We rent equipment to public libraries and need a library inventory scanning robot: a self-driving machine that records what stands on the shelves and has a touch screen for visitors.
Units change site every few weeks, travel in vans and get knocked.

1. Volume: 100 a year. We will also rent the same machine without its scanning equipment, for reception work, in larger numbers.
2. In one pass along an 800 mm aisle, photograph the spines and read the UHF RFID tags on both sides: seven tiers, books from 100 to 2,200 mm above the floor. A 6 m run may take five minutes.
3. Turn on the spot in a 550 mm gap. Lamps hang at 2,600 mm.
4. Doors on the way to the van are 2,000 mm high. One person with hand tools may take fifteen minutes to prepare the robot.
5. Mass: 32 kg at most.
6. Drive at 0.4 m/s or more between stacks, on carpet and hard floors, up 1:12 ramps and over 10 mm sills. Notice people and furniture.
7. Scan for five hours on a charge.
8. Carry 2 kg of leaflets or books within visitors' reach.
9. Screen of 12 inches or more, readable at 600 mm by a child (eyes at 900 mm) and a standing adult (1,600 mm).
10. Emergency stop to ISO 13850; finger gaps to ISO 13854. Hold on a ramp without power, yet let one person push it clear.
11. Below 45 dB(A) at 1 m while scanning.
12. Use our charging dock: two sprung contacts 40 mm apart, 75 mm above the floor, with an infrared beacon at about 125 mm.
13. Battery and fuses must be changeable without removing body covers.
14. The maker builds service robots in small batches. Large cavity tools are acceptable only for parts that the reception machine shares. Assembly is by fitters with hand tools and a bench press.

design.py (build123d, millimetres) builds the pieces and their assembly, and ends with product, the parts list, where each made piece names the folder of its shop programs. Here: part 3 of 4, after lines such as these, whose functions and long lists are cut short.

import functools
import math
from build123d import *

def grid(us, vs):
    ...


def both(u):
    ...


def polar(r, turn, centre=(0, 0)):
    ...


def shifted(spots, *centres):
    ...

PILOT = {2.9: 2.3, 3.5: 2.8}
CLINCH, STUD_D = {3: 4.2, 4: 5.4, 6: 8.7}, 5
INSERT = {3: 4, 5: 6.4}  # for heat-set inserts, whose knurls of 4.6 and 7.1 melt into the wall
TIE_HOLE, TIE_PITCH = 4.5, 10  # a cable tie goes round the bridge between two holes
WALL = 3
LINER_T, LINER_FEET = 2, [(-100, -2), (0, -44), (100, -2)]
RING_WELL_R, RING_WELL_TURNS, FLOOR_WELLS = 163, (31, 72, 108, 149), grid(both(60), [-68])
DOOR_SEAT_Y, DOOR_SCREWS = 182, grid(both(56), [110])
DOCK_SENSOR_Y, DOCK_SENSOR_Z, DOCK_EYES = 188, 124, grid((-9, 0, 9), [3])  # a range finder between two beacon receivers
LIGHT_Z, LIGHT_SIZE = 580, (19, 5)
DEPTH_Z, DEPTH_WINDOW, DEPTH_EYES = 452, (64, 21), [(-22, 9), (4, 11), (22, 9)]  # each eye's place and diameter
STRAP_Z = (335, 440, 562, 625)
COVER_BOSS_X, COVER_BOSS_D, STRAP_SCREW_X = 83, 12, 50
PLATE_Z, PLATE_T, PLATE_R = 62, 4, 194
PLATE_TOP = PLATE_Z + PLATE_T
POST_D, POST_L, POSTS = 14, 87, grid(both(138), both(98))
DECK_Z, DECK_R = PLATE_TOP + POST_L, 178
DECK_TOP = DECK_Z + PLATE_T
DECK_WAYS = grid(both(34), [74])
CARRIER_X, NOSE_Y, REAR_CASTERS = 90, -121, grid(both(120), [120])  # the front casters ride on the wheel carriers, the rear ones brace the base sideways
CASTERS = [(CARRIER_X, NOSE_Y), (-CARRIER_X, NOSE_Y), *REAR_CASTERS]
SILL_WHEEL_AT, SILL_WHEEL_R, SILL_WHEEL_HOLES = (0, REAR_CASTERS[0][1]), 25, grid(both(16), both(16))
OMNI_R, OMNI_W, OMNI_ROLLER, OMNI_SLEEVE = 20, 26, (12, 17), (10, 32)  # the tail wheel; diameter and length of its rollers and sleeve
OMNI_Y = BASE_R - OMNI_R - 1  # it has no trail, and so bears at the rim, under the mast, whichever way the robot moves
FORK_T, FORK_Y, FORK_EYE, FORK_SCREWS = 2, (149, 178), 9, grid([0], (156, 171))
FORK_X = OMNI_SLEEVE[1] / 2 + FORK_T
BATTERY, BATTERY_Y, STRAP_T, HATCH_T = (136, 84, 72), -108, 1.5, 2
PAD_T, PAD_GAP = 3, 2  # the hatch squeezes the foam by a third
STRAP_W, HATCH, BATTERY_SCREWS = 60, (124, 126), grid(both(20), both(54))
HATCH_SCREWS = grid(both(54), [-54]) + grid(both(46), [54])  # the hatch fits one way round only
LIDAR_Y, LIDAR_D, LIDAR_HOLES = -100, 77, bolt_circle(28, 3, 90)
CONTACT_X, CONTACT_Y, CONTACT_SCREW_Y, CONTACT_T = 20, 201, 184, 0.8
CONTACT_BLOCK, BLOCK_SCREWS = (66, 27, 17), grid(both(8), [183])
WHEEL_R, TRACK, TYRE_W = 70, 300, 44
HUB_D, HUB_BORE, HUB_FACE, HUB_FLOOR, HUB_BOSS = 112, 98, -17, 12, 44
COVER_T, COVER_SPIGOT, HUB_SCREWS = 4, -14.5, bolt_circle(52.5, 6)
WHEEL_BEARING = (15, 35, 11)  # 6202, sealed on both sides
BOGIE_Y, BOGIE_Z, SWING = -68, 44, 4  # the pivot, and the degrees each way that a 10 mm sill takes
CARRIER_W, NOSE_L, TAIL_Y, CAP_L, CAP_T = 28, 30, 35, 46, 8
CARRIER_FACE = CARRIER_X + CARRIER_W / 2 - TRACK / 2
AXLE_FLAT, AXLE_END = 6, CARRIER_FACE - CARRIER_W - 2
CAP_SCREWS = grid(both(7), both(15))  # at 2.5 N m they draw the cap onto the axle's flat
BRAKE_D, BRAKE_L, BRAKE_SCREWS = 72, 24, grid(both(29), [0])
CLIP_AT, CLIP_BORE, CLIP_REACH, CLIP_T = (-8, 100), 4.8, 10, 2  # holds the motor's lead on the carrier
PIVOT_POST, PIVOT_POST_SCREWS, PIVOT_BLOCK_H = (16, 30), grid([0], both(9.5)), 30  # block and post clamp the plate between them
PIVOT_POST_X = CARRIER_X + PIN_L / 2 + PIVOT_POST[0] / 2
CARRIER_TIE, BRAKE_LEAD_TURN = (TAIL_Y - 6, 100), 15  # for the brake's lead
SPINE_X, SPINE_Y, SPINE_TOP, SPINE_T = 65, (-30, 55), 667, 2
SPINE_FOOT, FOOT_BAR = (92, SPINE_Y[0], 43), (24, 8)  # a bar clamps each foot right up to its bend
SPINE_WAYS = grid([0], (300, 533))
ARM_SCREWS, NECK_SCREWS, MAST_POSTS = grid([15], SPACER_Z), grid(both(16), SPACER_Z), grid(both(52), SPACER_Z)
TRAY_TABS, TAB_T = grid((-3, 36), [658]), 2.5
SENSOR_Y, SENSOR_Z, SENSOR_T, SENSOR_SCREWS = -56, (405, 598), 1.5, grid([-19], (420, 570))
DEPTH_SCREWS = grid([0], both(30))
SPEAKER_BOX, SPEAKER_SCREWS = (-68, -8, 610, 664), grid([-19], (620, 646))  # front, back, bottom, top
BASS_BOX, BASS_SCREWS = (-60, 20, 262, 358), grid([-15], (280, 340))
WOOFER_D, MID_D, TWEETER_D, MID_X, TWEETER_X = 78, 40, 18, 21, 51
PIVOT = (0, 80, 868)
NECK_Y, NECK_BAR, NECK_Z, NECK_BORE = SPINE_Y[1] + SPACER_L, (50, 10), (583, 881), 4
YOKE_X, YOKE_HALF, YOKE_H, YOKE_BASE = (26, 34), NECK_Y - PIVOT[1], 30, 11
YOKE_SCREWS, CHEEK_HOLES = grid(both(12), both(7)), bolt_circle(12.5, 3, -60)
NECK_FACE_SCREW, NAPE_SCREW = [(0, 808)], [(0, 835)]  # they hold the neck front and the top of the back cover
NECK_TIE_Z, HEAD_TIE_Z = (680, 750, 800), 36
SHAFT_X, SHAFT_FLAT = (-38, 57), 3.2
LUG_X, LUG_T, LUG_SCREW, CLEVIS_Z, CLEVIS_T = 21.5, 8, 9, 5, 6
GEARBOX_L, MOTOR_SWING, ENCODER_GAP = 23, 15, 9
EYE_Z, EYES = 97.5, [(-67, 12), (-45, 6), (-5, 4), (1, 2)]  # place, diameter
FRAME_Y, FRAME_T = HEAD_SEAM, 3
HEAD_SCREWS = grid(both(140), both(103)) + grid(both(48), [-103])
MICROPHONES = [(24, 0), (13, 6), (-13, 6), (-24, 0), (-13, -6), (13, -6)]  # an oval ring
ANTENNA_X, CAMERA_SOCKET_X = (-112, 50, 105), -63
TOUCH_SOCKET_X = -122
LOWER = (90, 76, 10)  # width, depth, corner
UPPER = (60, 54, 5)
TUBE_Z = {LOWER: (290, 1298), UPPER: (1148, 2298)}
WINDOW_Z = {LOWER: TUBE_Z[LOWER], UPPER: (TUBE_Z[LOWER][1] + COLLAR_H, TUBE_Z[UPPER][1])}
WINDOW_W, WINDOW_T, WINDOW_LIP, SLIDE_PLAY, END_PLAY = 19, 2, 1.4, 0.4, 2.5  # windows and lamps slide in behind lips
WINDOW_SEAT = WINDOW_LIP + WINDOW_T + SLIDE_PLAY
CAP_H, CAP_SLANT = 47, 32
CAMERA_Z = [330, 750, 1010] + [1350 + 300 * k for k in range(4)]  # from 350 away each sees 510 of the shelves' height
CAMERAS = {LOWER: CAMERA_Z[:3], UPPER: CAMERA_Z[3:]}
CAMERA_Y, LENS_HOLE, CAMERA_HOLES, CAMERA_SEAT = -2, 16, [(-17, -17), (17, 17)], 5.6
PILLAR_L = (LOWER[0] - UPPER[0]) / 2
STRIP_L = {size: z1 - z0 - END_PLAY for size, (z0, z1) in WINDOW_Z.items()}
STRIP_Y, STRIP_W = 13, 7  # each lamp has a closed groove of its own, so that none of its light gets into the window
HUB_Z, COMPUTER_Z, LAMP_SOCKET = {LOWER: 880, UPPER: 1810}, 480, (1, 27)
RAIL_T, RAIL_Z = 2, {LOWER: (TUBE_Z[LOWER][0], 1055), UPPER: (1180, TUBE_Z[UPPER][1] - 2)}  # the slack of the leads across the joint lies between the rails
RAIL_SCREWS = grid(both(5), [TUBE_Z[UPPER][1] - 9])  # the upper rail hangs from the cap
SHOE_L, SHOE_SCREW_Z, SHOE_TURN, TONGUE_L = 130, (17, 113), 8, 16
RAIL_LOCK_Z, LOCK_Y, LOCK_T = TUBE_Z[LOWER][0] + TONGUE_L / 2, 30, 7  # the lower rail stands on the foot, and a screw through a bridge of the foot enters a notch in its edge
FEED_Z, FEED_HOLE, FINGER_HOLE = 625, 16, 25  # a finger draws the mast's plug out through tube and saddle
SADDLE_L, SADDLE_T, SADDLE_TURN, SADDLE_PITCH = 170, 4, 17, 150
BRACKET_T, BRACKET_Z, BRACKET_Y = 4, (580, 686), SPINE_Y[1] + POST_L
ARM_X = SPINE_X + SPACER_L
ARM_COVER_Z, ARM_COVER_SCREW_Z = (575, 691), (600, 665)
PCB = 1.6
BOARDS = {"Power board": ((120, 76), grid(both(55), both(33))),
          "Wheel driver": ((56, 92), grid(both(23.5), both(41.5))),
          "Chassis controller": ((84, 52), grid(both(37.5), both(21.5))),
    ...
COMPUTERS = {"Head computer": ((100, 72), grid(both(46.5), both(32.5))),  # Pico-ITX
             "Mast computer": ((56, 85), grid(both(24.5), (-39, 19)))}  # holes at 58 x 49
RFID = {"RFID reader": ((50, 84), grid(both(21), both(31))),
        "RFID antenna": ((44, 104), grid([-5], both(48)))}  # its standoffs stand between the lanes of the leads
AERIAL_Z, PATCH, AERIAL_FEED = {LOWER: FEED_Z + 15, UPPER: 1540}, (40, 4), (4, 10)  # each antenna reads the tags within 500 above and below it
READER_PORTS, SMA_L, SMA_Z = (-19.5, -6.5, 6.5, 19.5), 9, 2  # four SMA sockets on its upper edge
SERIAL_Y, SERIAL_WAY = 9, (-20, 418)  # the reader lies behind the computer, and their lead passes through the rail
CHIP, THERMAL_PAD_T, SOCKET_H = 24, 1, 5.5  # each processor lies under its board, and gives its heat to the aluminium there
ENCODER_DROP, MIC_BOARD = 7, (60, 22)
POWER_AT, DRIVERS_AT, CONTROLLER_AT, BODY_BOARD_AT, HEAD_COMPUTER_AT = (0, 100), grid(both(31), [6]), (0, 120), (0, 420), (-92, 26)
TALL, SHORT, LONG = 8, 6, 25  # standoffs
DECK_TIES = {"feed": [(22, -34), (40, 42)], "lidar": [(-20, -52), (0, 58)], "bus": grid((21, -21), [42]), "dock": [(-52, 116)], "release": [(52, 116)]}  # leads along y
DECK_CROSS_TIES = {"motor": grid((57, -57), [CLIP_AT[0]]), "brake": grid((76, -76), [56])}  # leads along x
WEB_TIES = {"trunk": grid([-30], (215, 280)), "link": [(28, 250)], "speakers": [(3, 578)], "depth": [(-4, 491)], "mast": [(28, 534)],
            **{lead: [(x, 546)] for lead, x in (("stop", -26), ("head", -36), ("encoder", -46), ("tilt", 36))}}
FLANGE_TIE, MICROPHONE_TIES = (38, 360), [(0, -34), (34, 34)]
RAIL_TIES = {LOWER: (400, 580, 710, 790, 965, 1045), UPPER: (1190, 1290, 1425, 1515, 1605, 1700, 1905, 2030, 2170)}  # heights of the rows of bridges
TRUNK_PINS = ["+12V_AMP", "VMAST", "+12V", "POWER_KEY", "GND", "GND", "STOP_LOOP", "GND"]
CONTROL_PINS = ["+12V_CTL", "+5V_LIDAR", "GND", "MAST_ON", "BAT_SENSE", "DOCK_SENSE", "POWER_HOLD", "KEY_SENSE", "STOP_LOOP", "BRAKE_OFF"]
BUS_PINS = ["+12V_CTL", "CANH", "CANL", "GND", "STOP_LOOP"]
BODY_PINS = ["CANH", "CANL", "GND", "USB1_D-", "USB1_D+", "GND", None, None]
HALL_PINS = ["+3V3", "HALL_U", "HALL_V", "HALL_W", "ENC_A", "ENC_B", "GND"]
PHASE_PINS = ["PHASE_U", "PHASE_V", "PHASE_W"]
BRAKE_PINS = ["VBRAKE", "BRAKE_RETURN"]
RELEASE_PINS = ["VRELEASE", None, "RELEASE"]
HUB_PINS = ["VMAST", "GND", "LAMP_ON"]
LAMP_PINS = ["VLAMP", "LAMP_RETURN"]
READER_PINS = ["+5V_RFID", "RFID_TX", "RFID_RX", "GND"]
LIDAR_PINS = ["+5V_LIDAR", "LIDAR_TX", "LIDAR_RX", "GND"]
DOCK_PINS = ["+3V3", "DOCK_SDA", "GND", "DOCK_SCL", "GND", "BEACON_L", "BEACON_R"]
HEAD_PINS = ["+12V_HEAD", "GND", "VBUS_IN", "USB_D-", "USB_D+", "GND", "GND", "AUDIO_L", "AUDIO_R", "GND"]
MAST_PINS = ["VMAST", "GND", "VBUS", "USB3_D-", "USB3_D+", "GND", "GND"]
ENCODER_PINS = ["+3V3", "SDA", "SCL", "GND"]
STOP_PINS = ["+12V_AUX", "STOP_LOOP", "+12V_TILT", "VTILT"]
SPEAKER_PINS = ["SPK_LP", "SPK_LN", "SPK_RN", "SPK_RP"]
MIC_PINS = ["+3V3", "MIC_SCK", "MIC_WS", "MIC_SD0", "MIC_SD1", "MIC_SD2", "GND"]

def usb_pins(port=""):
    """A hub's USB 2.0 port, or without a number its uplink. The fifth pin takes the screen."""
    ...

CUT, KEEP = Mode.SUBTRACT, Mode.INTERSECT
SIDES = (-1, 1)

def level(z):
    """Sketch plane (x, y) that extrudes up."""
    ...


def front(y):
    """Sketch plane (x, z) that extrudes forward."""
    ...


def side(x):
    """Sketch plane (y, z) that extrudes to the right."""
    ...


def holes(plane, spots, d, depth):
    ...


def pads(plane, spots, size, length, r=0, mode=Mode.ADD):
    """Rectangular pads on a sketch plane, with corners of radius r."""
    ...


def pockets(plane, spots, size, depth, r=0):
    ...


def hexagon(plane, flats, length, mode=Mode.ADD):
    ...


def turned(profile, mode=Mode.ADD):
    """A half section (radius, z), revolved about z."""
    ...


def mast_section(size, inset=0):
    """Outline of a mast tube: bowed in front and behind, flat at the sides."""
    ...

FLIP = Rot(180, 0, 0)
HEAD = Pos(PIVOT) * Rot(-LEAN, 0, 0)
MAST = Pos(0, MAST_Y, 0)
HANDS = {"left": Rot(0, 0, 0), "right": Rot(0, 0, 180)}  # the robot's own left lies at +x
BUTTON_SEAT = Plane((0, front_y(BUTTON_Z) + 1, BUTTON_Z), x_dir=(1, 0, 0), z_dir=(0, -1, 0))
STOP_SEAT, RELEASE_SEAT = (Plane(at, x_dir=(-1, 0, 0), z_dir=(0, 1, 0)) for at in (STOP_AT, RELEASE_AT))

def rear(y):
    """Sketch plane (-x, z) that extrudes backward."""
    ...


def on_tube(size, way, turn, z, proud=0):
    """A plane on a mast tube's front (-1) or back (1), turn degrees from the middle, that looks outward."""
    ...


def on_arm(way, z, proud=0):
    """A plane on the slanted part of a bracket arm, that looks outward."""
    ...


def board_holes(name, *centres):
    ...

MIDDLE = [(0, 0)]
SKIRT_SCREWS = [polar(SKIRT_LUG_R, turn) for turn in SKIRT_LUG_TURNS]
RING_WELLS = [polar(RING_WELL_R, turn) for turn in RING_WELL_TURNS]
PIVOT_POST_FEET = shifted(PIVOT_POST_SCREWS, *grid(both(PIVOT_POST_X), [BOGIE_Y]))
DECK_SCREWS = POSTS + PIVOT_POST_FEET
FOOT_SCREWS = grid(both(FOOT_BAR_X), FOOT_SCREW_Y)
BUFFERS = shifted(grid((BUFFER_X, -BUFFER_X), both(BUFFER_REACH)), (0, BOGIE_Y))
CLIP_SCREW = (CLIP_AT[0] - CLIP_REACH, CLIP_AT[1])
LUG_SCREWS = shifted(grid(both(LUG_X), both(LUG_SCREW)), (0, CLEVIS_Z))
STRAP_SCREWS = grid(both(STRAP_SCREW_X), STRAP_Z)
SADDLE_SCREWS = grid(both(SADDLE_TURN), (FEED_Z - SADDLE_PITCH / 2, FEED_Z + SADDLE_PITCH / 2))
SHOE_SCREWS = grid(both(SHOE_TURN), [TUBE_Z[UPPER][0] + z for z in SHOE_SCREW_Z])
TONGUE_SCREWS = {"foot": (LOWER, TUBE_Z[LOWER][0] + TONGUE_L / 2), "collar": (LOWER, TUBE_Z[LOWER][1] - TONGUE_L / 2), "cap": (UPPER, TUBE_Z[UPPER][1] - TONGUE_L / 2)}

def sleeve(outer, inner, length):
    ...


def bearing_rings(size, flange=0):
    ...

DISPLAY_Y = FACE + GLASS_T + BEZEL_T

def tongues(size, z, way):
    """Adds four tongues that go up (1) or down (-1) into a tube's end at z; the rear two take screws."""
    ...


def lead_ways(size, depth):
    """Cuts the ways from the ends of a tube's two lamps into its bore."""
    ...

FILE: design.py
def make_mast_cap():
    half = UPPER[0] / 2 + 2

    def crest(inset):
        with BuildPart() as solid:
            extrude(mast_section(UPPER, inset - 0.5), CAP_H + 1)
            with BuildSketch(front(50)):
                with BuildLine():
                    Spline((-half, CAP_H - CAP_SLANT + 6 - inset), (-12, CAP_H - 9 - inset), (10, CAP_H - inset), (half, CAP_H - 10 - inset))
                    Polyline((half, CAP_H - 10 - inset), (half, 0), (-half, 0), (-half, CAP_H - CAP_SLANT + 6 - inset))
                make_face()
            extrude(amount=100, dir=(0, -1, 0), mode=KEEP)
        return solid.part

    with BuildPart() as cap:
        add(crest(0))
        fillet(cap.faces().sort_by(Axis.Z)[-1].edges(), 4)
        add(crest(WALL), mode=CUT)
        extrude(mast_section(UPPER, 1), 2)
        pockets(level(0), grid(both(18), [0]), (12, 32), 2, 2)
        lead_ways(UPPER, 12)
        tongues(UPPER, 0, -1)
        pads(level(0), [(RAIL_T / 2 + 5, 0)], (10, 20), -TONGUE_L)  # the camera rail hangs on this lug
        holes(side(RAIL_T / 2), shifted(RAIL_SCREWS, (0, -TUBE_Z[UPPER][1])), PILOT[2.9], 10)
    return cap.part


# ---- Boards
def bare_board(name, drop=0):
    size, spots = BOARDS[name]
    with BuildPart() as board:
        pads(level(0), [(0, -drop)], size, PCB, 2)
        holes(level(0), spots, 3.2, PCB)
    return board.part


def make_power_board():
    return bare_board("Power board")


def make_wheel_driver():
    return bare_board("Wheel driver")


def make_chassis_controller():
    return bare_board("Chassis controller")


def make_body_board():
    return bare_board("Body board")


def make_light_board():
    return bare_board("Light board")


def make_tilt_encoder():
    return bare_board("Tilt encoder", ENCODER_DROP)


def make_dock_sensor():
    return bare_board("Dock sensor")


def make_camera_hub():
    return bare_board("Camera hub")


def make_microphone_board():
    with BuildPart() as board:
        pads(level(0), MIDDLE, MIC_BOARD, PCB, 2)
        holes(level(0), MICROPHONES, 0.5, PCB)
    return board.part


# ---- Standard parts
HEADS = {"ISO4762": {2: (3.8, 2, 1.5), 3: (5.5, 3, 2.5), 4: (7, 4, 3), 6: (10, 6, 5)},
         "ISO7380": {3: (5.7, 1.65, 2), 4: (7.6, 2.2, 2.5), 5: (9.5, 2.75, 3), 6: (10.5, 3.3, 4)},
         "TAPPING": {2.9: (5.5, 2.4, 2), 3.5: (6.6, 2.9, 2.5)}}  # across, high, socket
CLINCH_NUTS = {4: (7.9, 2), 6: (11, 4)}
LOCK_NUTS = {6: (10, 5.2, 7), 10: (16, 8.4, 11.4)}  # across flats, height of the hexagon, whole height


def make_fastener(name):
    kind, size = name.split()[:2]
    d, length = (float(v) for v in (size.lstrip("M") + "x0").split("x")[:2])
    if kind == "STANDOFF":
        return sleeve(CLINCH[d], d, length)
    with BuildPart() as part:
        if kind == "INSERT":
            taper = 0.01 * length * (d == 5)  # for a moulded hole
            turned([(d / 2, -length), (INSERT[d] / 2 - taper, -length), (INSERT[d] / 2, 0), (d / 2, 0)])
        elif kind == "STUD":
            turned([(0, 0), (d / 2, 0), (d / 2, length - 0.12 * d), (0.38 * d, length), (0, length)])
        elif kind == "ISO7040":
            across, flats, high = LOCK_NUTS[d]
            hexagon(level(0), across, flats)
            turned([(0, flats), (0.47 * across, flats), (0.4 * across, high), (0, high)])
            holes(level(0), MIDDLE, d, 2 * d)
        elif kind == "ISO10642":
            turned([(0, -length), (0.4 * d, -length), (d / 2, 0.1 * d - length), (d / 2, -0.62 * d), (1.12 * d, 0), (0, 0)])
            hexagon(level(0), HEADS["ISO7380"][d][2], -0.4 * d, CUT)
        elif kind == "CLINCH":
            across, high = CLINCH_NUTS[d]
            turned([(d / 2, -0.9), (CLINCH[d] / 2, -0.9), (CLINCH[d] / 2, 0), (across / 2, 0), (across / 2, high), (d / 2, high)])
        else:
            across, high, key = HEADS[kind][d] if kind in HEADS else (d, 0, d / 2)
            tip = (0.1 * d, 0.8 * d) if kind == "TAPPING" else (0.38 * d, 0.12 * d)
            rim, crown = {"ISO7380": (0.35, 0.27), "TAPPING": (0.55, 0.33)}.get(kind, (0.9, 0.45))
            head = [(across / 2, 0), (across / 2, rim * high), (crown * across, high)] if high else []
            turned([(0, -length), (tip[0], -length), (d / 2, tip[1] - length), (d / 2, 0), *head, (0, high)])
            hexagon(level(high), key, -0.55 * (high or d), CUT)
    return part.part


# ---- Where the copies stand
def on(plane, spots, frame=Location(), turn=Location()):
    return [frame * plane.location * Pos(u, v) * turn for u, v in spots]


def under(plane, spots, frame=Location()):
    return on(plane, spots, frame, FLIP)


def flanking(x, spots):
    """Places on both sides, looking outward."""
    return on(side(x), spots) + under(side(-x), spots)


WHEELS = {hand: turn * Pos(0, 0, WHEEL_R) * side(TRACK / 2).location for hand, turn in HANDS.items()}
BOGIES = {hand: Pos(way * CARRIER_X, 0, 0) for hand, way in zip(HANDS, (1, -1))}
BRAKES = {hand: wheel * Pos(0, 0, CARRIER_FACE) for hand, wheel in WHEELS.items()}
CLIPS = {hand: Plane((way * (CARRIER_X - CARRIER_W / 2), *CLIP_SCREW), x_dir=(0, 1, 0), z_dir=(-way, 0, 0)).location for hand, way in zip(HANDS, (1, -1))}
PIVOT_POSTS = [Pos(0, BOGIE_Y, 0) * turn * Pos(PIVOT_POST_X, 0, 0) * Rot(0, 0, 180) for turn in HANDS.values()]
FORKS = [Pos(x, y) * Rot(0, 0, 180 * (y > 0)) for x, y in CASTERS]
TAIL = side(0).location * Pos(OMNI_Y, OMNI_R)
AXIS = Pos(PIVOT)
FLANKS = {(size, hand): MAST * turn for size in (LOWER, UPPER) for hand, turn in HANDS.items()}
SECTION = {LOWER: "lower", UPPER: "upper"}
# A camera above its hub hangs upside down, so that its socket looks at the hub.
SHELF_CAMERAS = {(size, hand, z): on(side(RAIL_T / 2 + PILLAR_L * (size == LOWER)), [(CAMERA_Y, z)], frame, Rot(0, 0, 180 * (z > HUB_Z[size])))[0]
                 for (size, hand), frame in FLANKS.items() for z in CAMERAS[size]}
STRIP_Z = {LOWER: WINDOW_Z[LOWER][0], UPPER: WINDOW_Z[UPPER][1] - STRIP_L[UPPER]}  # pads at the collar press the lamps against foot and cap
LAMP_PAD_Z = {LOWER: WINDOW_Z[LOWER][1] - PAD_T, UPPER: WINDOW_Z[UPPER][0]}
STRIPS = {size: [on(side(size[0] / 2 - WINDOW_SEAT), [(STRIP_Y, STRIP_Z[size])], FLANKS[size, hand])[0] for hand in HANDS] for size in SECTION}
BOARD_AT = {"Power board": on(level(PLATE_Z + TALL), [POWER_AT]),
            "Wheel driver": on(level(PLATE_Z + TALL), DRIVERS_AT[::-1]),
            "Chassis controller": on(level(DECK_Z + TALL), [CONTROLLER_AT]),
            "Body board": on(rear(SPINE_Y[1] - SPINE_T + TALL), [BODY_BOARD_AT]),
            "Light board": on(front(SENSOR_Y + SENSOR_T - LONG), [(0, LIGHT_Z)]),
            "Tilt encoder": on(side(-YOKE_X[1] - ENCODER_GAP - PCB), MIDDLE, AXIS),
            "Dock sensor": on(rear(DOCK_SENSOR_Y - PCB), [(0, DOCK_SENSOR_Z)]),
            "Head computer": on(rear(FRAME_Y - FRAME_T + SHORT), [(-HEAD_COMPUTER_AT[0], HEAD_COMPUTER_AT[1])], HEAD),
            "Mast computer": on(side(SHORT - RAIL_T / 2), [(0, COMPUTER_Z)], FLANKS[LOWER, "right"]),
            "RFID reader": on(side(TALL - RAIL_T / 2), [(0, COMPUTER_Z)], FLANKS[LOWER, "left"]),
            "RFID antenna": [on(side((LONG if size == LOWER else TALL) - RAIL_T / 2), [(0, AERIAL_Z[size])], frame)[0] for (size, _), frame in FLANKS.items()],
            "Camera hub": [on(side(SHORT - RAIL_T / 2), [(0, HUB_Z[size])], frame)[0] for (size, _), frame in FLANKS.items()]}
THERMAL_PADS = [BOARD_AT[name][0] * Pos(0, 0, sheet - SHORT) for name, sheet in zip(COMPUTERS, (FRAME_T, RAIL_T))]
MOUNTED = {"chassis": [("Power board", 0), ("Wheel driver", 0), ("Wheel driver", 1)], "deck": [("Chassis controller", 0)], "spine": [("Body board", 0)],
           "light": [("Light board", 0)], "head": [("Head computer", 0)], "lower": [("Mast computer", 0), ("Camera hub", 0), ("Camera hub", 1)],
           "upper": [("Camera hub", 2), ("Camera hub", 3)], "reader": [("RFID reader", 0)],
           "lower antennas": [("RFID antenna", 0), ("RFID antenna", 1)], "upper antennas": [("RFID antenna", 2), ("RFID antenna", 3)]}


def board_seats(z, *groups):
    return {group: [seat for name, k in MOUNTED[group] for seat in on(level(z), board_holes(name, (0, 0)), BOARD_AT[name][k])] for group in groups}


def camera_seats(size, z):
    return [seat for key, place in SHELF_CAMERAS.items() if key[0] == size for seat in on(level(z), CAMERA_HOLES, place)]


def tube_seats(size, way, spots, proud=0):
    return [MAST * on_tube(size, way, turn, z, proud).location for turn, z in spots]


def baffle(room, xs):
    return on(front(room[0]), grid(xs, [(room[2] + room[3]) / 2]))


# Each fastener's standard, and its places by what it holds. Machine screws of the chassis, wheels, neck and mast carry a locking patch,
# but not the saddle screws, which come out daily.
FIXINGS = {
    "Screw M2x8": ("ISO4762 M2x8", {SECTION[size]: camera_seats(size, CAMERA_SEAT) for size in SECTION}),
    "Screw M3x6": ("ISO7380 M3x6", {**board_seats(PCB, *MOUNTED), "depth": on(rear(SENSOR_Y + SENSOR_T), shifted(DEPTH_SCREWS, (0, DEPTH_Z))),
                                    "dock sensor": under(level(0), BOARDS["Dock sensor"][1], BOARD_AT["Dock sensor"][0])}),
    "Screw M3x10": ("ISO7380 M3x10", {**{hand: under(level(HUB_FACE - COVER_T), HUB_SCREWS, wheel) for hand, wheel in WHEELS.items()},
                                      "lidar": under(level(DECK_Z), shifted(LIDAR_HOLES, (0, LIDAR_Y))), "head": on(rear(FRAME_Y + 2), HEAD_SCREWS, HEAD),
                                      "door": on(rear(DOOR_SEAT_Y + WALL), DOOR_SCREWS)}),
    "Screw M3x16": ("ISO4762 M3x16", {"encoder": under(level(0), BOARDS["Tilt encoder"][1], BOARD_AT["Tilt encoder"][0])}),
    "Screw M3x30": ("ISO4762 M3x30", {"gearmotor": on(side(YOKE_X[1] + GEARBOX_L), CHEEK_HOLES, AXIS)}),
    "Screw M4x6": ("ISO7380 M4x6", {"sill wheel": under(level(PLATE_Z - 2), shifted(SILL_WHEEL_HOLES, SILL_WHEEL_AT)),
                                    "tail fork": under(level(PLATE_Z - FORK_T), FORK_SCREWS),
                                    "battery": on(level(PLATE_Z + STRAP_T), shifted(BATTERY_SCREWS, (0, BATTERY_Y))),
                                    "hatch": under(level(PLATE_Z - HATCH_T), shifted(HATCH_SCREWS, (0, BATTERY_Y))),
                                    "skirt": under(level(PLATE_Z - LINER_T), SKIRT_SCREWS), "ring": on(level(DECK_TOP + LINER_T), FLOOR_WELLS + RING_WELLS),
                                    "liner": on(level(DECK_TOP + LINER_T), LINER_FEET), "straps": on(rear(SPINE_Y[1] + SPINE_T), STRAP_SCREWS),
                                    "sensors": flanking(SPINE_X + SENSOR_T, SENSOR_SCREWS), "tray": flanking(SPINE_X + TAB_T, TRAY_TABS),
                                    "arm covers": [on_arm(way, z, 2).location for way, z in grid(SIDES, ARM_COVER_SCREW_Z)],
                                    **{hand: on(level(CLIP_T), MIDDLE, clip) for hand, clip in CLIPS.items()}}),
    "Screw M4x12 with thread lock": ("ISO7380 M4x12", {"yoke": on(rear(NECK_Y + NECK_BAR[1] - NECK_BORE), shifted(YOKE_SCREWS, (0, PIVOT[2])))}),
    "Countersunk screw with thread lock": ("ISO10642 M4x12", {"head": on(front(FRAME_Y - FRAME_T + 0.12), LUG_SCREWS, HEAD)}),
    "Screw M4x35": ("ISO4762 M4x35", {hand: under(level(-CARRIER_W), BRAKE_SCREWS, brake) for hand, brake in BRAKES.items()}),
    "Set screw": ("ISO4026 M4x8", {"head": under(level(-SHAFT_FLAT - 8), grid(both(LUG_X), [0]), HEAD)}),
    "Screw M5x12": ("ISO7380 M5x12", {"buffers": on(level(DECK_TOP), BUFFERS),
                                      "body": on(rear(SPINE_T + WALL), grid(both(COVER_BOSS_X), STRAP_Z)), "nape": on(rear(NECK_Y + NECK_BAR[1] + WALL), NAPE_SCREW)}),
    "Screw M5x12 with thread lock": ("ISO7380 M5x12", {"mast": tube_seats(LOWER, 1, SHOE_SCREWS)}),
    "Screw M5x16": ("ISO7380 M5x16", {"neck": on(rear(NECK_Y + NECK_BAR[1] - NECK_BORE), NECK_SCREWS), "arms": flanking(ARM_X + BRACKET_T, ARM_SCREWS)}),
    "Screw M6x14": ("ISO7380 M6x14", {"tube": tube_seats(LOWER, -1, SADDLE_SCREWS, SADDLE_T)}),  # they end inside their rivet nuts, which the lower rail slides past
    "Screw M6x16": ("ISO7380 M6x16", {"posts": under(level(PLATE_Z), POSTS), "deck": on(level(DECK_TOP), DECK_SCREWS),
                                      **{f"{hand} pin": under(side(-PIVOT_POST[0] / 2), [(0, BOGIE_Z)], post) for hand, post in zip(HANDS, PIVOT_POSTS)},
                                      "mast posts": on(front(SPINE_Y[1] - SPINE_T), MAST_POSTS)}),
    "Saddle screw": ("ISO7380 M6x20", {"saddle": on(rear(BRACKET_Y + BRACKET_T + SADDLE_T), MAST_POSTS)}),
    "Screw M6x20": ("ISO7380 M6x20", {hand: under(level(WHEEL_R - AXLE_FLAT - CAP_T), CAP_SCREWS, bogie) for hand, bogie in BOGIES.items()}),
    "Screw M6x25": ("ISO7380 M6x25", {"spine": on(level(DECK_TOP + SPINE_T + FOOT_BAR[1]), FOOT_SCREWS)}),
    "Screw M6x45": ("ISO4762 M6x45", {"pivot blocks": under(level(PLATE_Z - PIVOT_BLOCK_H), PIVOT_POST_FEET), "tail wheel": on(level(FORK_X), MIDDLE, TAIL)}),
    "Caster nut": ("ISO7040 M10", {"casters": on(level(PLATE_TOP), REAR_CASTERS)}),
    "Axle nut": ("ISO7040 M6", {"tail wheel": under(level(-FORK_X), MIDDLE, TAIL)}),
    "Cover screw": ("TAPPING 3.5x16", {"block": under(level(PLATE_Z), BLOCK_SCREWS), "boxes": flanking(SPINE_X, SPEAKER_SCREWS + BASS_SCREWS),
                                       "neck": on(rear(NECK_Y + NECK_BAR[1] - NECK_BORE), NECK_FACE_SCREW), "rail lock": tube_seats(LOWER, 1, [(0, RAIL_LOCK_Z)])}),
    "Threaded insert": ("INSERT M5x9.5", {cover: on(rear(0), grid(both(COVER_BOSS_X), heights)) for cover, heights in (("shell", STRAP_Z[:2]), ("panel", STRAP_Z[2:]))}),
    "Small insert": ("INSERT M3x5", {"head": on(rear(FRAME_Y - FRAME_T), HEAD_SCREWS, HEAD), "block": on(rear(DOOR_SEAT_Y), DOOR_SCREWS),
                                     "door": on(front(DOCK_SENSOR_Y), board_holes("Dock sensor", (0, DOCK_SENSOR_Z)))}),
    "Small cover screw": ("TAPPING 2.9x9.5", {"contacts": on(level(PLATE_TOP + CONTACT_BLOCK[2] + CONTACT_T), grid(both(CONTACT_X), [CONTACT_SCREW_Y])),
                                              "rail": under(side(-RAIL_T / 2), RAIL_SCREWS, MAST),
                                              **{end: tube_seats(size, 1, grid(both(SHOE_TURN), [z])) for end, (size, z) in TONGUE_SCREWS.items()}}),
    "Standoff": (f"STANDOFF M3x{TALL}", board_seats(-TALL, "chassis", "deck", "spine", "reader", "upper antennas")),
    "Short standoff": (f"STANDOFF M3x{SHORT}", board_seats(-SHORT, "head", "lower", "upper")),
    "Long standoff": (f"STANDOFF M3x{LONG}", board_seats(-LONG, "light", "lower antennas")),
    "Clinch nut M4": ("CLINCH M4", {"spine": on(front(SPINE_Y[1] - SPINE_T), STRAP_SCREWS) + flanking(SPINE_T - SPINE_X, SENSOR_SCREWS + TRAY_TABS),
                                    "hatch": under(level(PLATE_Z - HATCH_T), shifted(BATTERY_SCREWS, (0, BATTERY_Y)))}),
    "Clinch stud": ("STUD M5x12", {"spine": on(rear(SPINE_Y[1] - SPINE_T), NECK_SCREWS) + flanking(SPINE_X - SPINE_T, ARM_SCREWS)}),
    "Clinch nut M6": ("CLINCH M6", {"deck": under(level(DECK_Z), FOOT_SCREWS)}),
}


def copies(piece, places):
    return [place * piece for place in places]


def fasteners(name):
    standard, uses = FIXINGS[name]
    return copies(make_fastener(standard), [place for places in uses.values() for place in places])


def numbered(name, use):
    """Name and place of each fastener of one use."""
    every = [(key, place) for key, places in FIXINGS[name][1].items() for place in places]
    return {f"{name}-{k}": place for k, (key, place) in enumerate(every, 1) if key == use}


def point(frame, *xyz):
    return [round(v, 2) for v in (frame * Pos(*xyz)).position]


def heading(frame, *xyz):
    return [round(v, 4) + 0 for v in (frame * Pos(*xyz)).position - frame.position]


def several(name, *numbers):
    return [f"{name}-{k}" for k in (numbers if len(numbers) > 1 else range(1, numbers[0] + 1))]


# ---- Steps of assembly
UP, DOWN, AHEAD, BEHIND, LEFT, RIGHT = [0, 0, 1], [0, 0, -1], [0, -1, 0], [0, 1, 0], [1, 0, 0], [-1, 0, 0]


def put(names, way=None, travel=40):
    return {"put": [names] if isinstance(names, str) else list(names), **({"from": way, "travel": travel} if way else {})}


def drive(name, use, sign=1, clear=2):
    """One step for each direction from which the fasteners of one use go in."""
    ways = {}
    for copy, place in numbered(name, use).items():
        ways.setdefault(tuple(heading(place, 0, 0, sign)), []).append(copy)
    return [put(names, list(way), float((FIXINGS[name][0] + "x4").split("x")[1]) + clear) for way, names in ways.items()]


def group(name, *steps):
    return {"group": name, "steps": list(steps)}


# ---- Wiring. Free lengths of each harness, from end to hold to end:
CUT_LENGTHS = {
    "Dock lead": [50, 85], "Control lead": [175], "Dock sensor lead": [145, 135], "Left motor supply": [50], "Right motor supply": [55], "Trunk": [165, 70, 110],
    "Body link": [115, 165], "Bass lead": [140, 45], "Speaker lead": [160, 105, 95, 95, 105, 105], "Depth camera lead": [150, 130], "Status light lead": [240],
    "Power button lead": [130, 170], "Stop button lead": [115, 155, 75, 85], "Head cable": [95, 150, 120, 160, 45, 42, 45], "Encoder lead": [110, 155, 75, 95],
    "Tilt motor lead": [90, 155, 75, 65], "Display flex": [80], "Touch flex": [80], "Head camera flex": [35], "Microphone lead": [75, 90, 130], "Antenna lead 1": [70],
    "Antenna lead 2": [60, 105, 55], "Antenna lead 3": [50, 105, 110], "Camera lead 2": [70], "Camera lead 5": [70], "Camera lead 7": [70, 97, 92, 92, 55],
    "Camera lead 8": [100], "Camera lead 9": [80], "Camera lead 10": [55, 130, 145, 60], "Camera lead 11": [70, 97, 92, 92, 55], "Camera lead 12": [100],
    "Camera lead 13": [80], "Camera lead 14": [55, 130, 145, 60], "Brake release lead": [95, 125], "Battery lead": [120], "Main feed": [130, 85, 75],
    "Lidar lead": [60, 120, 150], "Left motor lead": [40, 80, 105, 95], "Left brake lead": [39, 85, 120], "Left drive bus": [125, 125],
    "Right motor lead": [40, 80, 105, 100], "Right brake lead": [39, 85, 120], "Right drive bus": [125, 130], "Mast feed": [100, 150],
    "Mast tail": [80, 58, 70, 60, 37, 40, 140, 85, 70, 140, 85, 70], "Lower left uplink": [57, 140, 85, 48], "Lower left riser": [300, 43, 90, 65, 85],
    "Camera lead 1": [48, 85, 135, 190, 56], "Camera lead 3": [70], "Lower left lamp lead": [95, 184, 133, 83, 130], "Lower left lamp tail": [45],
    "Lower right uplink": [57, 140, 85, 48], "Lower right riser": [300, 43, 90, 65, 85], "Camera lead 4": [48, 85, 325, 56], "Camera lead 6": [70],
    "Lower right lamp lead": [95, 330, 83, 130], "Lower right lamp tail": [45], "Upper left lamp lead": [120, 145, 130, 80], "Upper left lamp tail": [45],
    "Upper right lamp lead": [120, 145, 130, 80], "Upper right lamp tail": [45], "Upper left riser": [45, 105, 145, 95, 95, 110, 70, 85],
    "Upper right riser": [45, 105, 145, 95, 95, 110, 70, 85], "Reader lead": [55], "Lower left RFID lead": [110], "Lower right RFID lead": [120],
    "Left RFID riser": [37, 135, 85, 185, 85, 300], "Right RFID riser": [39, 145, 85, 185, 85, 300],
    "Upper left RFID lead": [130, 145, 105, 27], "Upper right RFID lead": [127, 145, 105, 27]}

SIGNAL_COLOURS = ["white", "green", "yellow", "blue", "grey", "violet"]


def socket(board, number, **more):
    return {"board": board, "ref": f"J{number}", "keyed": "label", **more}


def terminal(copy, frame, at, out, row, by="lead", **more):
    return {"on": copy, "by": by, "at": point(frame, *at), "out": heading(frame, *out), "row": heading(frame, *row), **more}


def taped(copy, at, along, frame=Location(), **more):
    return {"by": "tape", "on": copy, "at": point(frame, *at), "along": heading(frame, *along), **more}


def tied(copy, at, along, frame=Location(), **more):
    return {"tie": copy, "at": point(frame, *at), "along": heading(frame, *along), **more}


def cores(nets, gauge, amps, ends="ab", loaded=("+", "V", "GND"), first=(1, 1)):
    """Wires that take a row of pins at each end, from first on; those whose net starts as in loaded carry amps."""
    def colour(k, net):
        return "black" if net.startswith("GND") else "red" if net[0] in "+V" or net in ("BAT+", "DOCK+") else SIGNAL_COLOURS[k % len(SIGNAL_COLOURS)]

    return [[net, f"{ends[0]}.{first[0] + k}", f"{ends[1]}.{first[1] + k}", f"{gauge} {colour(k + 1, net)}", amps if net.startswith(loaded) else 0.02] for k, net in enumerate(nets) if net]


def harness(name, after, ends, ways, wires, holds=None, cover=None, covered=None):
    """Each way lists ends and named holds, further holds, and points that lead the wires. covered: how many of the ways take the cover, if not all."""
    holds, runs, lengths = dict(holds or {}), [], iter(CUT_LENGTHS.get(name, []))
    for way in ways:
        run = []
        for k, stop in enumerate(way, 1):
            if isinstance(stop, dict):
                holds[key := f"hold{len(holds) + 1}"] = stop
                stop = key
            run += [stop, next(lengths, 0)] if isinstance(stop, str) and k < len(way) else [stop]
        runs.append({"via": run, "cover": cover} if cover and way in ways[:covered] else run)
    return {"name": name, "after": after, "ends": ends, "holds": holds, "runs": runs,
            "wires": [w for w in wires if isinstance(w, list)], "cables": [w for w in wires if isinstance(w, dict)]}


def link(name, after, first, way, last, wires, cover=None):
    return harness(name, after, {"a": first, "b": last}, [["a", *way, "b"]], wires, cover=cover)


def screened(kind, nets, colours, amps=0.02, ends="ab", first=(1, 1), **more):
    """A cable whose cores, and last its screen, take a row of pins at each end, from first on."""
    return {"kind": kind, "from": ends[0], "to": ends[1], **more,
            "cores": [[net, str(first[0] + k), str(first[1] + k), colour, amps if colour in ("red", "black") else 0.02] for k, (net, colour) in enumerate(zip(nets, [*colours, "screen"]))]}


def usb(nets, amps, grade="", **more):
    return screened(f"4x0.08 screened {grade}USB cable", nets, ("red", "white", "green", "black"), amps, **more)


HERE, ALL = Location(), ("",)
POWER, CONTROLLER, BODY_BOARD = "Power board-1", "Chassis controller-1", "Body board-1"


def port(computer, x, y, by, z=PCB + SOCKET_H / 2):
    """A socket at the edge of a bought computer."""
    out, row = (RIGHT, BEHIND) if 2 * x == -COMPUTERS[computer][0][0] else (BEHIND if y > 0 else AHEAD, LEFT)
    return terminal(f"{computer}-1", BOARD_AT[computer][0], (x, y, z), out, row, by, keyed="label")


def base_wiring():
    tab_z, (way_x, way_y) = PLATE_TOP + CONTACT_BLOCK[2] + CONTACT_T / 2, DECK_WAYS[1]

    def under_deck(lead, k, along, below=1.5):
        return tied("Deck-1", (*(DECK_TIES | DECK_CROSS_TIES)[lead][k], DECK_Z - below), along)

    contacts = {end: terminal(f"Charging contact-{k}", HERE, (x, CONTACT_SCREW_Y - 13, tab_z), AHEAD, LEFT, "spade 4.8") for k, (end, x) in enumerate(zip("cb", both(CONTACT_X)), 1)}
    pair = {"by": "XT30", "at": [-8, -54, 96], "row": UP}  # both leads are long enough for this pair to hang out of the hatch
    yield link("Battery lead", "@battery", terminal("Battery-1", HERE, (-50, BATTERY_Y + 20, PLATE_Z + PAD_GAP + BATTERY[2]), UP, LEFT),
               [[-50, -76, 147], [-50, -56, 134], [-42, -54, 102]], {**pair, "out": RIGHT, "mates": "Main feed.a"}, cores(["GND", "BAT+"], "AWG16 silicone", 9, loaded=ALL))
    yield link("Main feed", POWER, {**pair, "out": LEFT, "mates": "Battery lead.b", "after": "@battery"},
               [[42, -54, 100], [44, -54, 124], [24, -54, 144], under_deck("feed", 0, BEHIND, 2.8), under_deck("feed", 1, BEHIND, 2.8), [46, 64, 128]],
               socket(POWER, 1), cores(["GND", "BAT+"], "AWG16 silicone", 9, loaded=ALL))
    yield harness("Dock lead", POWER, {"a": socket(POWER, 2, keyed="red housing"), **contacts}, [["a", [25, 141, 103], "b"], ["a", [10, 130, 108], [-16, 142, 90], "c"]],
                  [["DOCK+", "a.1", "b.1", "AWG20 silicone red", 3], ["GND", "a.2", "c.1", "AWG20 silicone black", 3]])
    yield link("Control lead", POWER, socket(POWER, 5), [[12, 122, 105], [way_x - 4, way_y + 6, 135], [way_x - 3, way_y + 3, 165], [27, 88, 188]], socket(CONTROLLER, 1, after="@deck"),
               cores(CONTROL_PINS, "AWG26", 0.4), "tape")
    yield link("Lidar lead", "@deck", terminal("Lidar-1", HERE, (0, LIDAR_Y, DECK_TOP), DOWN, LEFT),
               [[-2, LIDAR_Y + 10, 149], under_deck("lidar", 0, BEHIND), under_deck("lidar", 1, BEHIND),
                [12, way_y, 134], [way_x + 5, way_y, 156], [way_x + 6, 96, 188]], socket(CONTROLLER, 5), cores(LIDAR_PINS, "AWG28", 0.4), "twisted")
    yield link("Dock sensor lead", "@deck", socket(CONTROLLER, 6),
               [[-way_x - 6, 96, 188], [-way_x - 7, way_y - 2, 156], [-way_x - 14, way_y + 6, 140], under_deck("dock", 0, BEHIND, 1.8), [-40, 158, 128], [-12, 160, 104], [0, 182, 98]],
               socket("Dock sensor-1", 1), cores(DOCK_PINS, "AWG28", 0.04))
    yield link("Brake release lead", POWER, socket(POWER, 9), [[46, 96, 130], under_deck("release", 0, BEHIND), [66, 146, 132], [48, 150, 114]],
               terminal("Brake release switch-1", RELEASE_SEAT.location, (0, 0, -20), DOWN, LEFT, "JST PH 3"), cores(RELEASE_PINS, "AWG24 silicone", 0.5, loaded=ALL), "twisted")
    for k, (hand, way) in enumerate(zip(HANDS, (1, -1))):
        driver, name, x, inward = f"Wheel driver-{k + 1}", hand.capitalize(), way * DRIVERS_AT[1][0], [-way, 0, 0]
        yield link(f"{name} motor supply", POWER, socket(POWER, 3 + k), [[(way * 21 + x - 12) / 2, 57, 108]], socket(driver, 1), cores(["VMOT", "GND"], "AWG16 silicone", 3.2))
        # Motor and brake leads are held on the carrier and under the deck; the loops between take the bogie's swing
        yield harness(f"{name} motor lead", POWER,
                      {"a": terminal(f"Hub stator-{k + 1}", HERE, (way * (TRACK / 2 + AXLE_END), 0, WHEEL_R + 1), inward, BEHIND, pitch=1), "p": socket(driver, 2), "s": socket(driver, 3)},
                      [["a", [way * 64, -3, 80], {"by": f"Cable clip-{k + 1}", "at": point(CLIPS[hand], CLIP_REACH, 0, CLIP_BORE / 2 + 1), "along": UP},
                        [way * 76, 4, 122], [way * 82, 4, 140], "deck"], ["deck", [x + 3, 34, 124], "p"], ["deck", [x + 8, -30, 118], "s"]],
                      cores(PHASE_PINS, "AWG20 silicone", 3.2, "ap", ALL) + cores(HALL_PINS, "AWG28 flex", 0.05, "as", first=(4, 1)),
                      {"deck": under_deck("motor", k, inward, 2.6)})
        yield link(f"{name} brake lead", POWER,
                   terminal(f"Wheel brake-{k + 1}", Pos(0, 0, WHEEL_R) * Rot(BRAKE_LEAD_TURN, 0, 0), (way * (CARRIER_X + CARRIER_W / 2 + 6), BRAKE_D / 2, 0), BEHIND, LEFT),
                   [[way * 100, 44, 84], tied(f"Wheel carrier-{k + 1}", (way * CARRIER_X, TAIL_Y + 1.5, CARRIER_TIE[1]), UP), [way * 108, 50, 130],
                    under_deck("brake", k, inward), [way * 50, 58, 130], [way * 14, 66, 116]], socket(POWER, 7 + k), cores(BRAKE_PINS, "AWG24 silicone", 0.26, loaded=ALL), "twisted")
        yield link(f"{name} drive bus", POWER, socket(CONTROLLER, 2 + k, after="@deck"),
                   [[way * 18, 84, 194], [way * (way_x - 4), way_y - 4, 165], [way * (way_x - 6), way_y - 12, 143], under_deck("bus", k, AHEAD), [x - 9, -20, 124]], socket(driver, 4),
                   cores(BUS_PINS + ["GND>SIDE"] * (way > 0), "AWG28", 0.1), "twisted")


def body_wiring():
    web, (low, high), (way_x, way_y) = SPINE_Y[1], (z for _, z in SPINE_WAYS), DECK_WAYS[0]
    bass, (mid_right, mid_left), tweeters = baffle(BASS_BOX, [0])[0], baffle(SPEAKER_BOX, both(MID_X)), baffle(SPEAKER_BOX, both(TWEETER_X))
    voice_z = (SPEAKER_BOX[2] + SPEAKER_BOX[3]) / 2

    def on_web(lead, proud, k=0, **more):
        x, z = WEB_TIES[lead][k]
        return tied("Spine-1", (x, web + proud, z), UP, **more)

    def in_spine(lead, along, step):
        return on_web(lead, -SPINE_T - 1.8, after=step) | {"along": along}

    def up_the_neck(lead, y, heights, **more):
        edge = math.copysign(NECK_BAR[0] / 2 + 2, WEB_TIES[lead][0][0])
        return [on_web(lead, 2.8, **more), *[tied("Neck bar-1", (edge, NECK_Y + y, z), UP, **more) for z in heights]]

    def sealed(box, room):
        return {"by": "glue", "on": f"{box}-1", "at": [0, room[1] - 1, (room[2] + room[3]) / 2], "along": AHEAD}

    yield link("Trunk", POWER, socket(POWER, 6), [[-24, 112, 114], [way_x - 2, way_y + 5, 138], [way_x - 2, way_y + 2, 170], on_web("trunk", 3.5, after="@spine"),
                                                  on_web("trunk", 3.5, 1, after="@spine"), [-27, 90, 345]],
               socket(BODY_BOARD, 1, after="@spine"), cores(TRUNK_PINS, "AWG22 silicone", 2.3))
    yield link("Body link", "@spine", socket(CONTROLLER, 4), [[-15, 92, 200], on_web("link", 2.6), [30, 84, 318], [28, 100, 352]], socket(BODY_BOARD, 2),
               [screened("3x2x0.08 screened twisted pair data cable", BODY_PINS, ("yellow", "blue", "black", "white", "green"))])
    yield link("Bass lead", "Bass speaker-1", socket(BODY_BOARD, 10, after="@bass box", fitted_in_place=True), [[9, 92, 348], [3, 78, low + 8], [0, web, low], sealed("Bass box", BASS_BOX)],
               terminal("Bass speaker-1", bass, (0, 0, -WOOFER_D / 2), DOWN, LEFT), cores(["BASS_P", "BASS_N"], "AWG22 silicone", 1.75, loaded=ALL))
    speakers = {end: terminal(copy, seat, (0, 0, -d / 2), DOWN, BEHIND, "solder", pitch=4) for end, copy, seat, d in
                zip("rlst", several("Speaker", 2) + several("Tweeter", 2), [mid_right, mid_left, *tweeters], [MID_D] * 2 + [TWEETER_D] * 2)}
    yield harness("Speaker lead", "Speaker box-1", {"a": socket(BODY_BOARD, 7, after="@speaker box", fitted_in_place=True), **speakers},
                  [["a", [12, 90, 478], [7, 84, high - 12], [4, web, high + 3], [4, 42, high + 18], in_spine("speakers", UP, "@speaker box"), [0, 30, voice_z - 8], "seal"], ["seal", "l"], ["seal", "r"],
                   ["l", [38, -36, voice_z], "t"], ["r", [-38, -36, voice_z], "s"]],
                  [[net, a, b, f"AWG26 {colour}", 0.87] for net, pin, (mid, tweeter), pole, colour in zip(SPEAKER_PINS, "1234", ("lt", "lt", "rs", "rs"), "1221", ("red", "black", "blue", "yellow"))
                   for a, b in ((f"a.{pin}", f"{mid}.{pole}"), (f"{mid}.{pole}", f"{tweeter}.{pole}"))],
                  {"seal": sealed("Speaker box", SPEAKER_BOX)}, "twisted")
    yield link("Depth camera lead", "@sensors", socket(BODY_BOARD, 8), [[-11, 86, 476], [-8, 80, high - 14], [-4, web, high - 2], [-4, 42, high - 17], in_spine("depth", DOWN, "@sensors"), [-2, 15, 456]],
               terminal("Depth camera-1", HERE, (0, SENSOR_Y, DEPTH_Z), BEHIND, LEFT), [usb(usb_pins(4), 0.4)])
    yield link("Status light lead", "@sensors", socket(BODY_BOARD, 9), [[-2, 80, 490], [-1, 72, high - 8], [0, web, high + 1], [6, SENSOR_Y, high + 6]], socket("Light board-1", 1),
               cores(["+12V_AUX>+12V", "LIGHT>GND"], "AWG28", 0.02), "twisted")
    yield link("Power button lead", "@front shell", socket(BODY_BOARD, 11), [[4, 84, 382], [58, 76, 370], tied("Spine-1", (SPINE_X + 1.5, *FLANGE_TIE), AHEAD), [70, -32, 378], [30, -44, 382]],
               terminal("Power button-1", BUTTON_SEAT.location, (0, 0, -24), DOWN, BEHIND), cores(["POWER_KEY", "GND"], "AWG26", 0.02), "twisted")
    yield link("Stop button lead", "Tilt encoder-1", socket(BODY_BOARD, 12), [[-24, 88, 476], [-42, 76, 510], *up_the_neck("stop", 13, NECK_TIE_Z[:2]), [-50, 96, 778], [-58, 86, 796]],
               terminal("Stop button-1", STOP_SEAT.location, (0, 0, -26), DOWN, LEFT, "JST PH 4"), cores(STOP_PINS, "AWG24 silicone", 0.7))
    inlets = {end: port("Head computer", -50, y, by) for end, y, by in zip("pus", (24, 12, 0), ("JST PH 2", "JST GH 5", "JST PH 3"))}
    yield harness("Head cable", "Head computer-1", {"a": socket(BODY_BOARD, 3, after="@head"), **inlets},
                  [["a", [-27, 88, 496], *up_the_neck("head", 2, NECK_TIE_Z[::2], after="@head"), [-14, 90, 834], point(HEAD, 4, -8, -10), point(HEAD, 10, -34, 4), "brow"],
                   *[["brow", end] for end in inlets]],
                  [*cores(HEAD_PINS[:2], "AWG24 flex", 0.8, "ap"), usb(HEAD_PINS[2:7], 0.02, "flex ", ends="au", first=(3, 1), d=2.8),
                   screened("2x0.05 screened flexible audio cable", HEAD_PINS[7:], ("white", "yellow"), ends="as", first=(8, 1), d=2)],
                  {"brow": tied("Head frame-1", (0, FRAME_Y + 2.6, HEAD_TIE_Z), RIGHT, HEAD)})
    yield link("Encoder lead", "Tilt encoder-1", socket(BODY_BOARD, 6), [[-38, 82, 474], *up_the_neck("encoder", 8, NECK_TIE_Z[:2])],
               socket("Tilt encoder-1", 1), cores(ENCODER_PINS, "AWG28", 0.02), "twisted")
    yield link("Tilt motor lead", "Tilt gearmotor-1", socket(BODY_BOARD, 5), [[32, 86, 494], *up_the_neck("tilt", 5, NECK_TIE_Z[:2])],
               terminal("Tilt gearmotor-1", AXIS * side(YOKE_X[1]).location * Rot(0, 0, MOTOR_SWING), (0, -62, 12.5), AHEAD, UP), cores(["TILT_A", "TILT_B"], "AWG24 silicone", 0.7, loaded=ALL), "twisted")


def head_wiring():
    (x, _), back, computer = HEAD_COMPUTER_AT, FRAME_Y + 0.8, "Head computer"
    for name, unit, ways, (u, z), out in (("Display", "Display-1", 30, (x, -85), UP), ("Touch", "Display-1", 6, (TOUCH_SOCKET_X, -85), UP),
                                          ("Head camera", "Head camera-1", 24, (CAMERA_SOCKET_X, EYE_Z - 3), DOWN)):
        bow = [point(HEAD, u, FRAME_Y + 7, z - 15)] if out == DOWN else []  # the camera's flex bows away from the frame's edge
        yield link(f"{name} flex", "@screen", port(computer, x - u, math.copysign(36, z), f"FFC {ways}", PCB + 1), bow, terminal(unit, HEAD, (u, -55, z), out, RIGHT, f"FFC {ways}"),
                   [{"kind": f"FFC {ways}-way 0.5 pitch", "from": "a", "to": "b"}])
    yield link("Microphone lead", "@screen", port(computer, -34, -36, "JST GH 7"),
               [*[tied("Head frame-1", (u, FRAME_Y + 1.6, z), along, HEAD) for (u, z), along in zip(MICROPHONE_TIES, (LEFT, UP))],
                point(HEAD, 35, -49, 52), point(HEAD, 56, -46, 70), point(HEAD, 10, -46, 82)],
               socket("Microphone board-1", 1), cores(MIC_PINS, "AWG28", 0.02))
    for k, antenna in enumerate(ANTENNA_X):
        way = [taped("Head frame-1", (u, back, 86 - 8 * k), LEFT, HEAD) for u in (-78, 20) if k]
        yield link(f"Antenna lead {k + 1}", "@screen", terminal(f"{computer}-1", BOARD_AT[computer][0], (18 - 6 * k, 10, PCB + 3), UP, LEFT, "U.FL", exit=heading(HEAD, *UP), keyed="label"),
                   way + [point(HEAD, antenna, back + 2, 88)], terminal(f"Antenna-{k + 1}", HEAD, (antenna, DISPLAY_Y + 0.6, EYE_Z + 2), BEHIND, LEFT),
                   [{"kind": "coax", "d": 0.81, "from": "a", "to": "b"}])


def mast_wiring():
    computer, supply = "Mast computer", MAST_PINS[:2]
    left, right = (FLANKS[LOWER, hand] for hand in HANDS)
    edge, pair = COMPUTERS[computer][0][1] / 2, {"by": "Micro-Fit 2x4", "at": [0, BRACKET_Y - 12, FEED_Z], "row": LEFT, "after": "@mast"}
    benches = {LOWER: "Mast computer-1", UPPER: "Camera hub-4"}
    (bottom, root, *over_feed, over_hub, top), upper_rows = RAIL_TIES.values()

    def on_rail(flank, lane, *heights, proud=1.8):
        return [tied(f"{'Lower' if z in RAIL_TIES[LOWER] else 'Upper'} camera rail-1", (RAIL_T / 2 + proud, lane * TIE_PITCH, z), UP, flank) for z in heights]

    def past_computer(flank, lane):
        return on_rail(flank, lane, root) if flank is left else [point(flank, 20, lane * TIE_PITCH, COMPUTER_Z + dz) for dz in (-35, 60)]

    yield link("Mast feed", "@neck", socket(BODY_BOARD, 4), [[15, 88, 496], *[tied("Spine-1", (x, SPINE_Y[1] + 3.5, z), UP) for x, z in WEB_TIES["mast"]], [4, 64, 585], [0, 76, FEED_Z - 6]],
               {**pair, "out": AHEAD, "mates": "Mast tail.a"}, [*cores(supply, "AWG24 silicone", 1.4), usb(MAST_PINS[2:], 0.02, first=(3, 3))])
    loads = {"c": port(computer, 9, edge, "JST PH 2"), "l": socket("Camera hub-1", 6), "r": socket("Camera hub-2", 6)}
    splices = {end: {"by": "splice", "at": point(right, 4, y, root - 32), "along": UP} for end, y in (("plus", 24), ("minus", 29))}
    yield harness("Mast tail", benches[LOWER],
                  {"a": {**pair, "out": BEHIND, "mates": "Mast feed.b"}, "u": port(computer, 19, edge, "JST GH 5"), "g": port(computer, 1, edge, "JST GH 2"), **loads, **splices},
                  [["a", point(MAST, -1, -24, FEED_Z - 2), "root"], *[["root", end] for end in ("u", "c", "g", *splices)],
                   ["root", point(MAST, 0, -4, FEED_Z + 15), *on_rail(left, 2, *over_feed), point(left, 22, 17, 830), "l"],
                   ["root", point(right, 10, 18, FEED_Z), *on_rail(right, 2, *over_feed), point(right, 22, 17, 830), "r"]],
                  [usb(MAST_PINS[2:], 0.02, ends="au", first=(3, 1)),
                   *[[net, f"{end}.{pin}", f"{splice}.1", f"AWG24 silicone {colour}", amps] for pin, net, splice, colour in zip((1, 2), supply, splices, ("red", "black"))
                     for end, amps in zip("aclr", (1.4, 0.4, 0.5, 0.5))],
                   ["LAMP_LEFT>LAMP_ON", "g.1", "l.3", "AWG26 blue", 0.01], ["LAMP_RIGHT>LAMP_ON", "g.2", "r.3", "AWG26 yellow", 0.01]],
                  {"root": on_rail(right, 1, root, proud=2.6)[0]})
    for k, ((size, hand), flank) in enumerate(FLANKS.items(), 1):
        hub, name, bench, hub_z, (z0, z1) = f"Camera hub-{k}", f"{SECTION[size].capitalize()} {hand}", benches[size], HUB_Z[size], TUBE_Z[size]
        strip, strip_at = f"{SECTION[size].capitalize()} LED strip-{2 - k % 2}", STRIPS[size][1 - k % 2]
        joint = {"by": "Micro-Fit 2x4", "at": point(flank, 10, 4, RAIL_Z[UPPER][0] - 40), "row": heading(flank, *BEHIND), "keyed": "label", "after": "@upper mast"}
        if size == LOWER:
            x, crossing = (-19, [point(MAST, 0, 3, FEED_Z + 15)]) if hand == "left" else (-8, [])
            yield link(f"{name} uplink", bench, port(computer, x, edge, "JST GH 5"), on_rail(right, round(x / TIE_PITCH), root) + crossing + on_rail(flank, 1, *over_feed),
                       socket(hub, 1), [usb(usb_pins(), 0.02)])
            # The coil draws out to above the lower tube's mouth, where the two sections are plugged together
            coil = [point(flank, *polar(25, 40 - 60 * n), top + 28 + 4.5 * n) for n in range(9)]
            yield harness(f"{name} riser", bench, {"j": {**joint, "out": DOWN, "mates": f"Upper {hand} riser.j"}, "u": socket(hub, 4), "p": socket(hub, 7)},
                          [["top", *coil, "j"], ["u", *on_rail(flank, -1, over_hub), "top"], ["p", point(flank, 22, 12, hub_z + 50), *on_rail(flank, 1, over_hub), "top"]],
                          [usb([f"{a}>{b}" for a, b in zip(usb_pins(3), usb_pins())], 0.02, ends="uj"), *cores(HUB_PINS, "AWG24 silicone", 0.3, "pj", first=(1, 6))],
                          {"top": on_rail(flank, 1, top, proud=3)[0]}, "braid", 1)
            lowest = on_rail(flank, -1, bottom) + past_computer(flank, -1) + on_rail(flank, -1, *over_feed)
            lamp_way = [*on_rail(flank, 0, bottom), *past_computer(flank, 0), *on_rail(flank, 0, *over_feed), point(flank, 18, 0, hub_z - 40), point(flank, 22, 1, hub_z + 15)]
            lamp_end, lamp_turn, lamp_pair, toward = terminal(strip, strip_at, (0, 0, WINDOW_T / 2), AHEAD, LEFT), (34, STRIP_Y, z0 - 4), (29, STRIP_Y, z0 + 26), -1
        else:
            rows, beside_lens = [z for z in upper_rows if z < hub_z], [point(flank, 12, 10, z) for z in CAMERAS[size]]
            yield harness(f"{name} riser", bench, {"j": {**joint, "out": UP, "mates": f"Lower {hand} riser.j"}, "u": socket(hub, 1), "p": socket(hub, 6)},
                          [["j", *on_rail(flank, 1, *rows[:2], proud=2.6), beside_lens[0], *on_rail(flank, 1, *rows[2:-1], proud=2.6), beside_lens[1], "top"],
                           ["top", "u"], ["top", point(flank, 19, 14, hub_z - 50), "p"]],
                          [usb(usb_pins(), 0.02, ends="ju"), *cores(HUB_PINS, "AWG24 silicone", 0.3, "jp", first=(6, 1))], {"top": on_rail(flank, 1, rows[-1], proud=2.6)[0]})
            lowest = on_rail(flank, -1, *rows[2:])
            lamp_way = [point(flank, 14, 12, CAMERA_Z[-1] - 15), *on_rail(flank, 1, *upper_rows[:-4:-1]), point(flank, 20, 3, hub_z + 42)]
            lamp_end, lamp_turn, lamp_pair, toward = terminal(strip, strip_at, (0, STRIP_L[size], WINDOW_T / 2), BEHIND, LEFT), (21, 11, z1 + 12), (17, 10, z1 - 14), 1
        for z, outlet, way in zip(CAMERAS[size], (2, 1, 4, 3), (lowest, [], [], on_rail(flank, -1, *upper_rows[:-4:-1]))):
            number = list(SHELF_CAMERAS).index((size, hand, z)) + 1
            yield link(f"Camera lead {number}", bench, socket(hub, 1 + outlet), way[::-1],
                       terminal(f"Shelf camera-{number}", SHELF_CAMERAS[size, hand, z], (0, 19, CAMERA_SEAT + 2.2), BEHIND, LEFT, "JST GH 5"), [usb(usb_pins(outlet), 0.16)])
        # Each lamp is plugged at the tube's open end, before foot or cap closes it
        plug = {"by": "PicoBlade 2", "at": point(flank, *lamp_pair), "row": heading(flank, *BEHIND), "keyed": "label", "after": strip if size == LOWER else "@upper rail"}
        yield link(f"{name} lamp lead", bench, {**plug, "out": [0, 0, -toward], "mates": f"{name} lamp tail.b"}, lamp_way, socket(hub, 8), cores(LAMP_PINS, "AWG28", 0.12, loaded=ALL), "twisted")
        yield link(f"{name} lamp tail", strip, lamp_end, [point(flank, *lamp_turn)], {**plug, "out": [0, 0, toward], "mates": f"{name} lamp lead.a"}, cores(LAMP_PINS, "AWG28", 0.12, loaded=ALL))
    reader, reach, coax = BOARD_AT["RFID reader"][0], RFID["RFID reader"][0][1] / 2, [{"kind": "RG316 coax", "d": 2.5, "from": "a", "to": "b"}]
    yield link("Reader lead", "RFID reader-1", port(computer, SERIAL_Y, -edge, "JST PH 4"), [point(MAST, 0, *SERIAL_WAY)],
               terminal("RFID reader-1", reader, (-SERIAL_Y, -reach, PCB + SOCKET_H / 2), AHEAD, LEFT, "JST PH 4"), cores(READER_PINS, "AWG24 silicone", 0.8))
    for k, ((size, hand), flank) in enumerate(FLANKS.items()):
        name, bench = f"{SECTION[size].capitalize()} {hand} RFID lead", f"RFID antenna-{2 if size == LOWER else 4}"
        antenna = terminal(f"RFID antenna-{k + 1}", BOARD_AT["RFID antenna"][k], (*AERIAL_FEED, -1.5), AHEAD, LEFT)
        outlet = terminal("RFID reader-1", reader, (READER_PORTS[(1, 2, 0, 3)[k]], reach + SMA_L, SMA_Z), BEHIND, LEFT, "SMA", keyed="label")
        if size == LOWER:
            yield link(name, bench, antenna, [point(MAST, 0, 1, FEED_Z - 12)] if hand == "right" else [], outlet, coax)
            continue
        # Like the other leads across the joint, each riser has a coil that draws out to above the lower tube's mouth
        joint = {"by": "SMA", "at": point(flank, 7, -12, RAIL_Z[UPPER][0] - 30), "keyed": "label", "after": "@upper mast"}
        crossing = on_rail(left, -2, root) if hand == "left" else [*on_rail(left, 1, root), point(MAST, 0, 4, FEED_Z + 35)]
        beside_hub = [point(flank, 4, -28, HUB_Z[LOWER])]
        coil = [point(flank, *polar(19, -45 - 60 * n), top + 25 + 5.5 * n) for n in range(1, 12)]
        yield link(f"{hand.capitalize()} RFID riser", "RFID antenna-2", outlet, [*crossing, *on_rail(flank, -2, *over_feed), *beside_hub, *on_rail(flank, -2, over_hub, top), *coil],
                   {**joint, "out": DOWN, "mates": f"{name}.b"}, coax)
        yield link(name, bench, antenna, [*on_rail(flank, 0, upper_rows[2]), point(flank, 12, -14, CAMERAS[UPPER][0]), *on_rail(flank, -1, *upper_rows[1::-1])],
                   {**joint, "out": UP, "mates": f"{hand.capitalize()} RFID riser.b"}, coax)


if __name__ == "__main__":
    wheel_inner, wheel_outer = bearing_rings(WHEEL_BEARING)
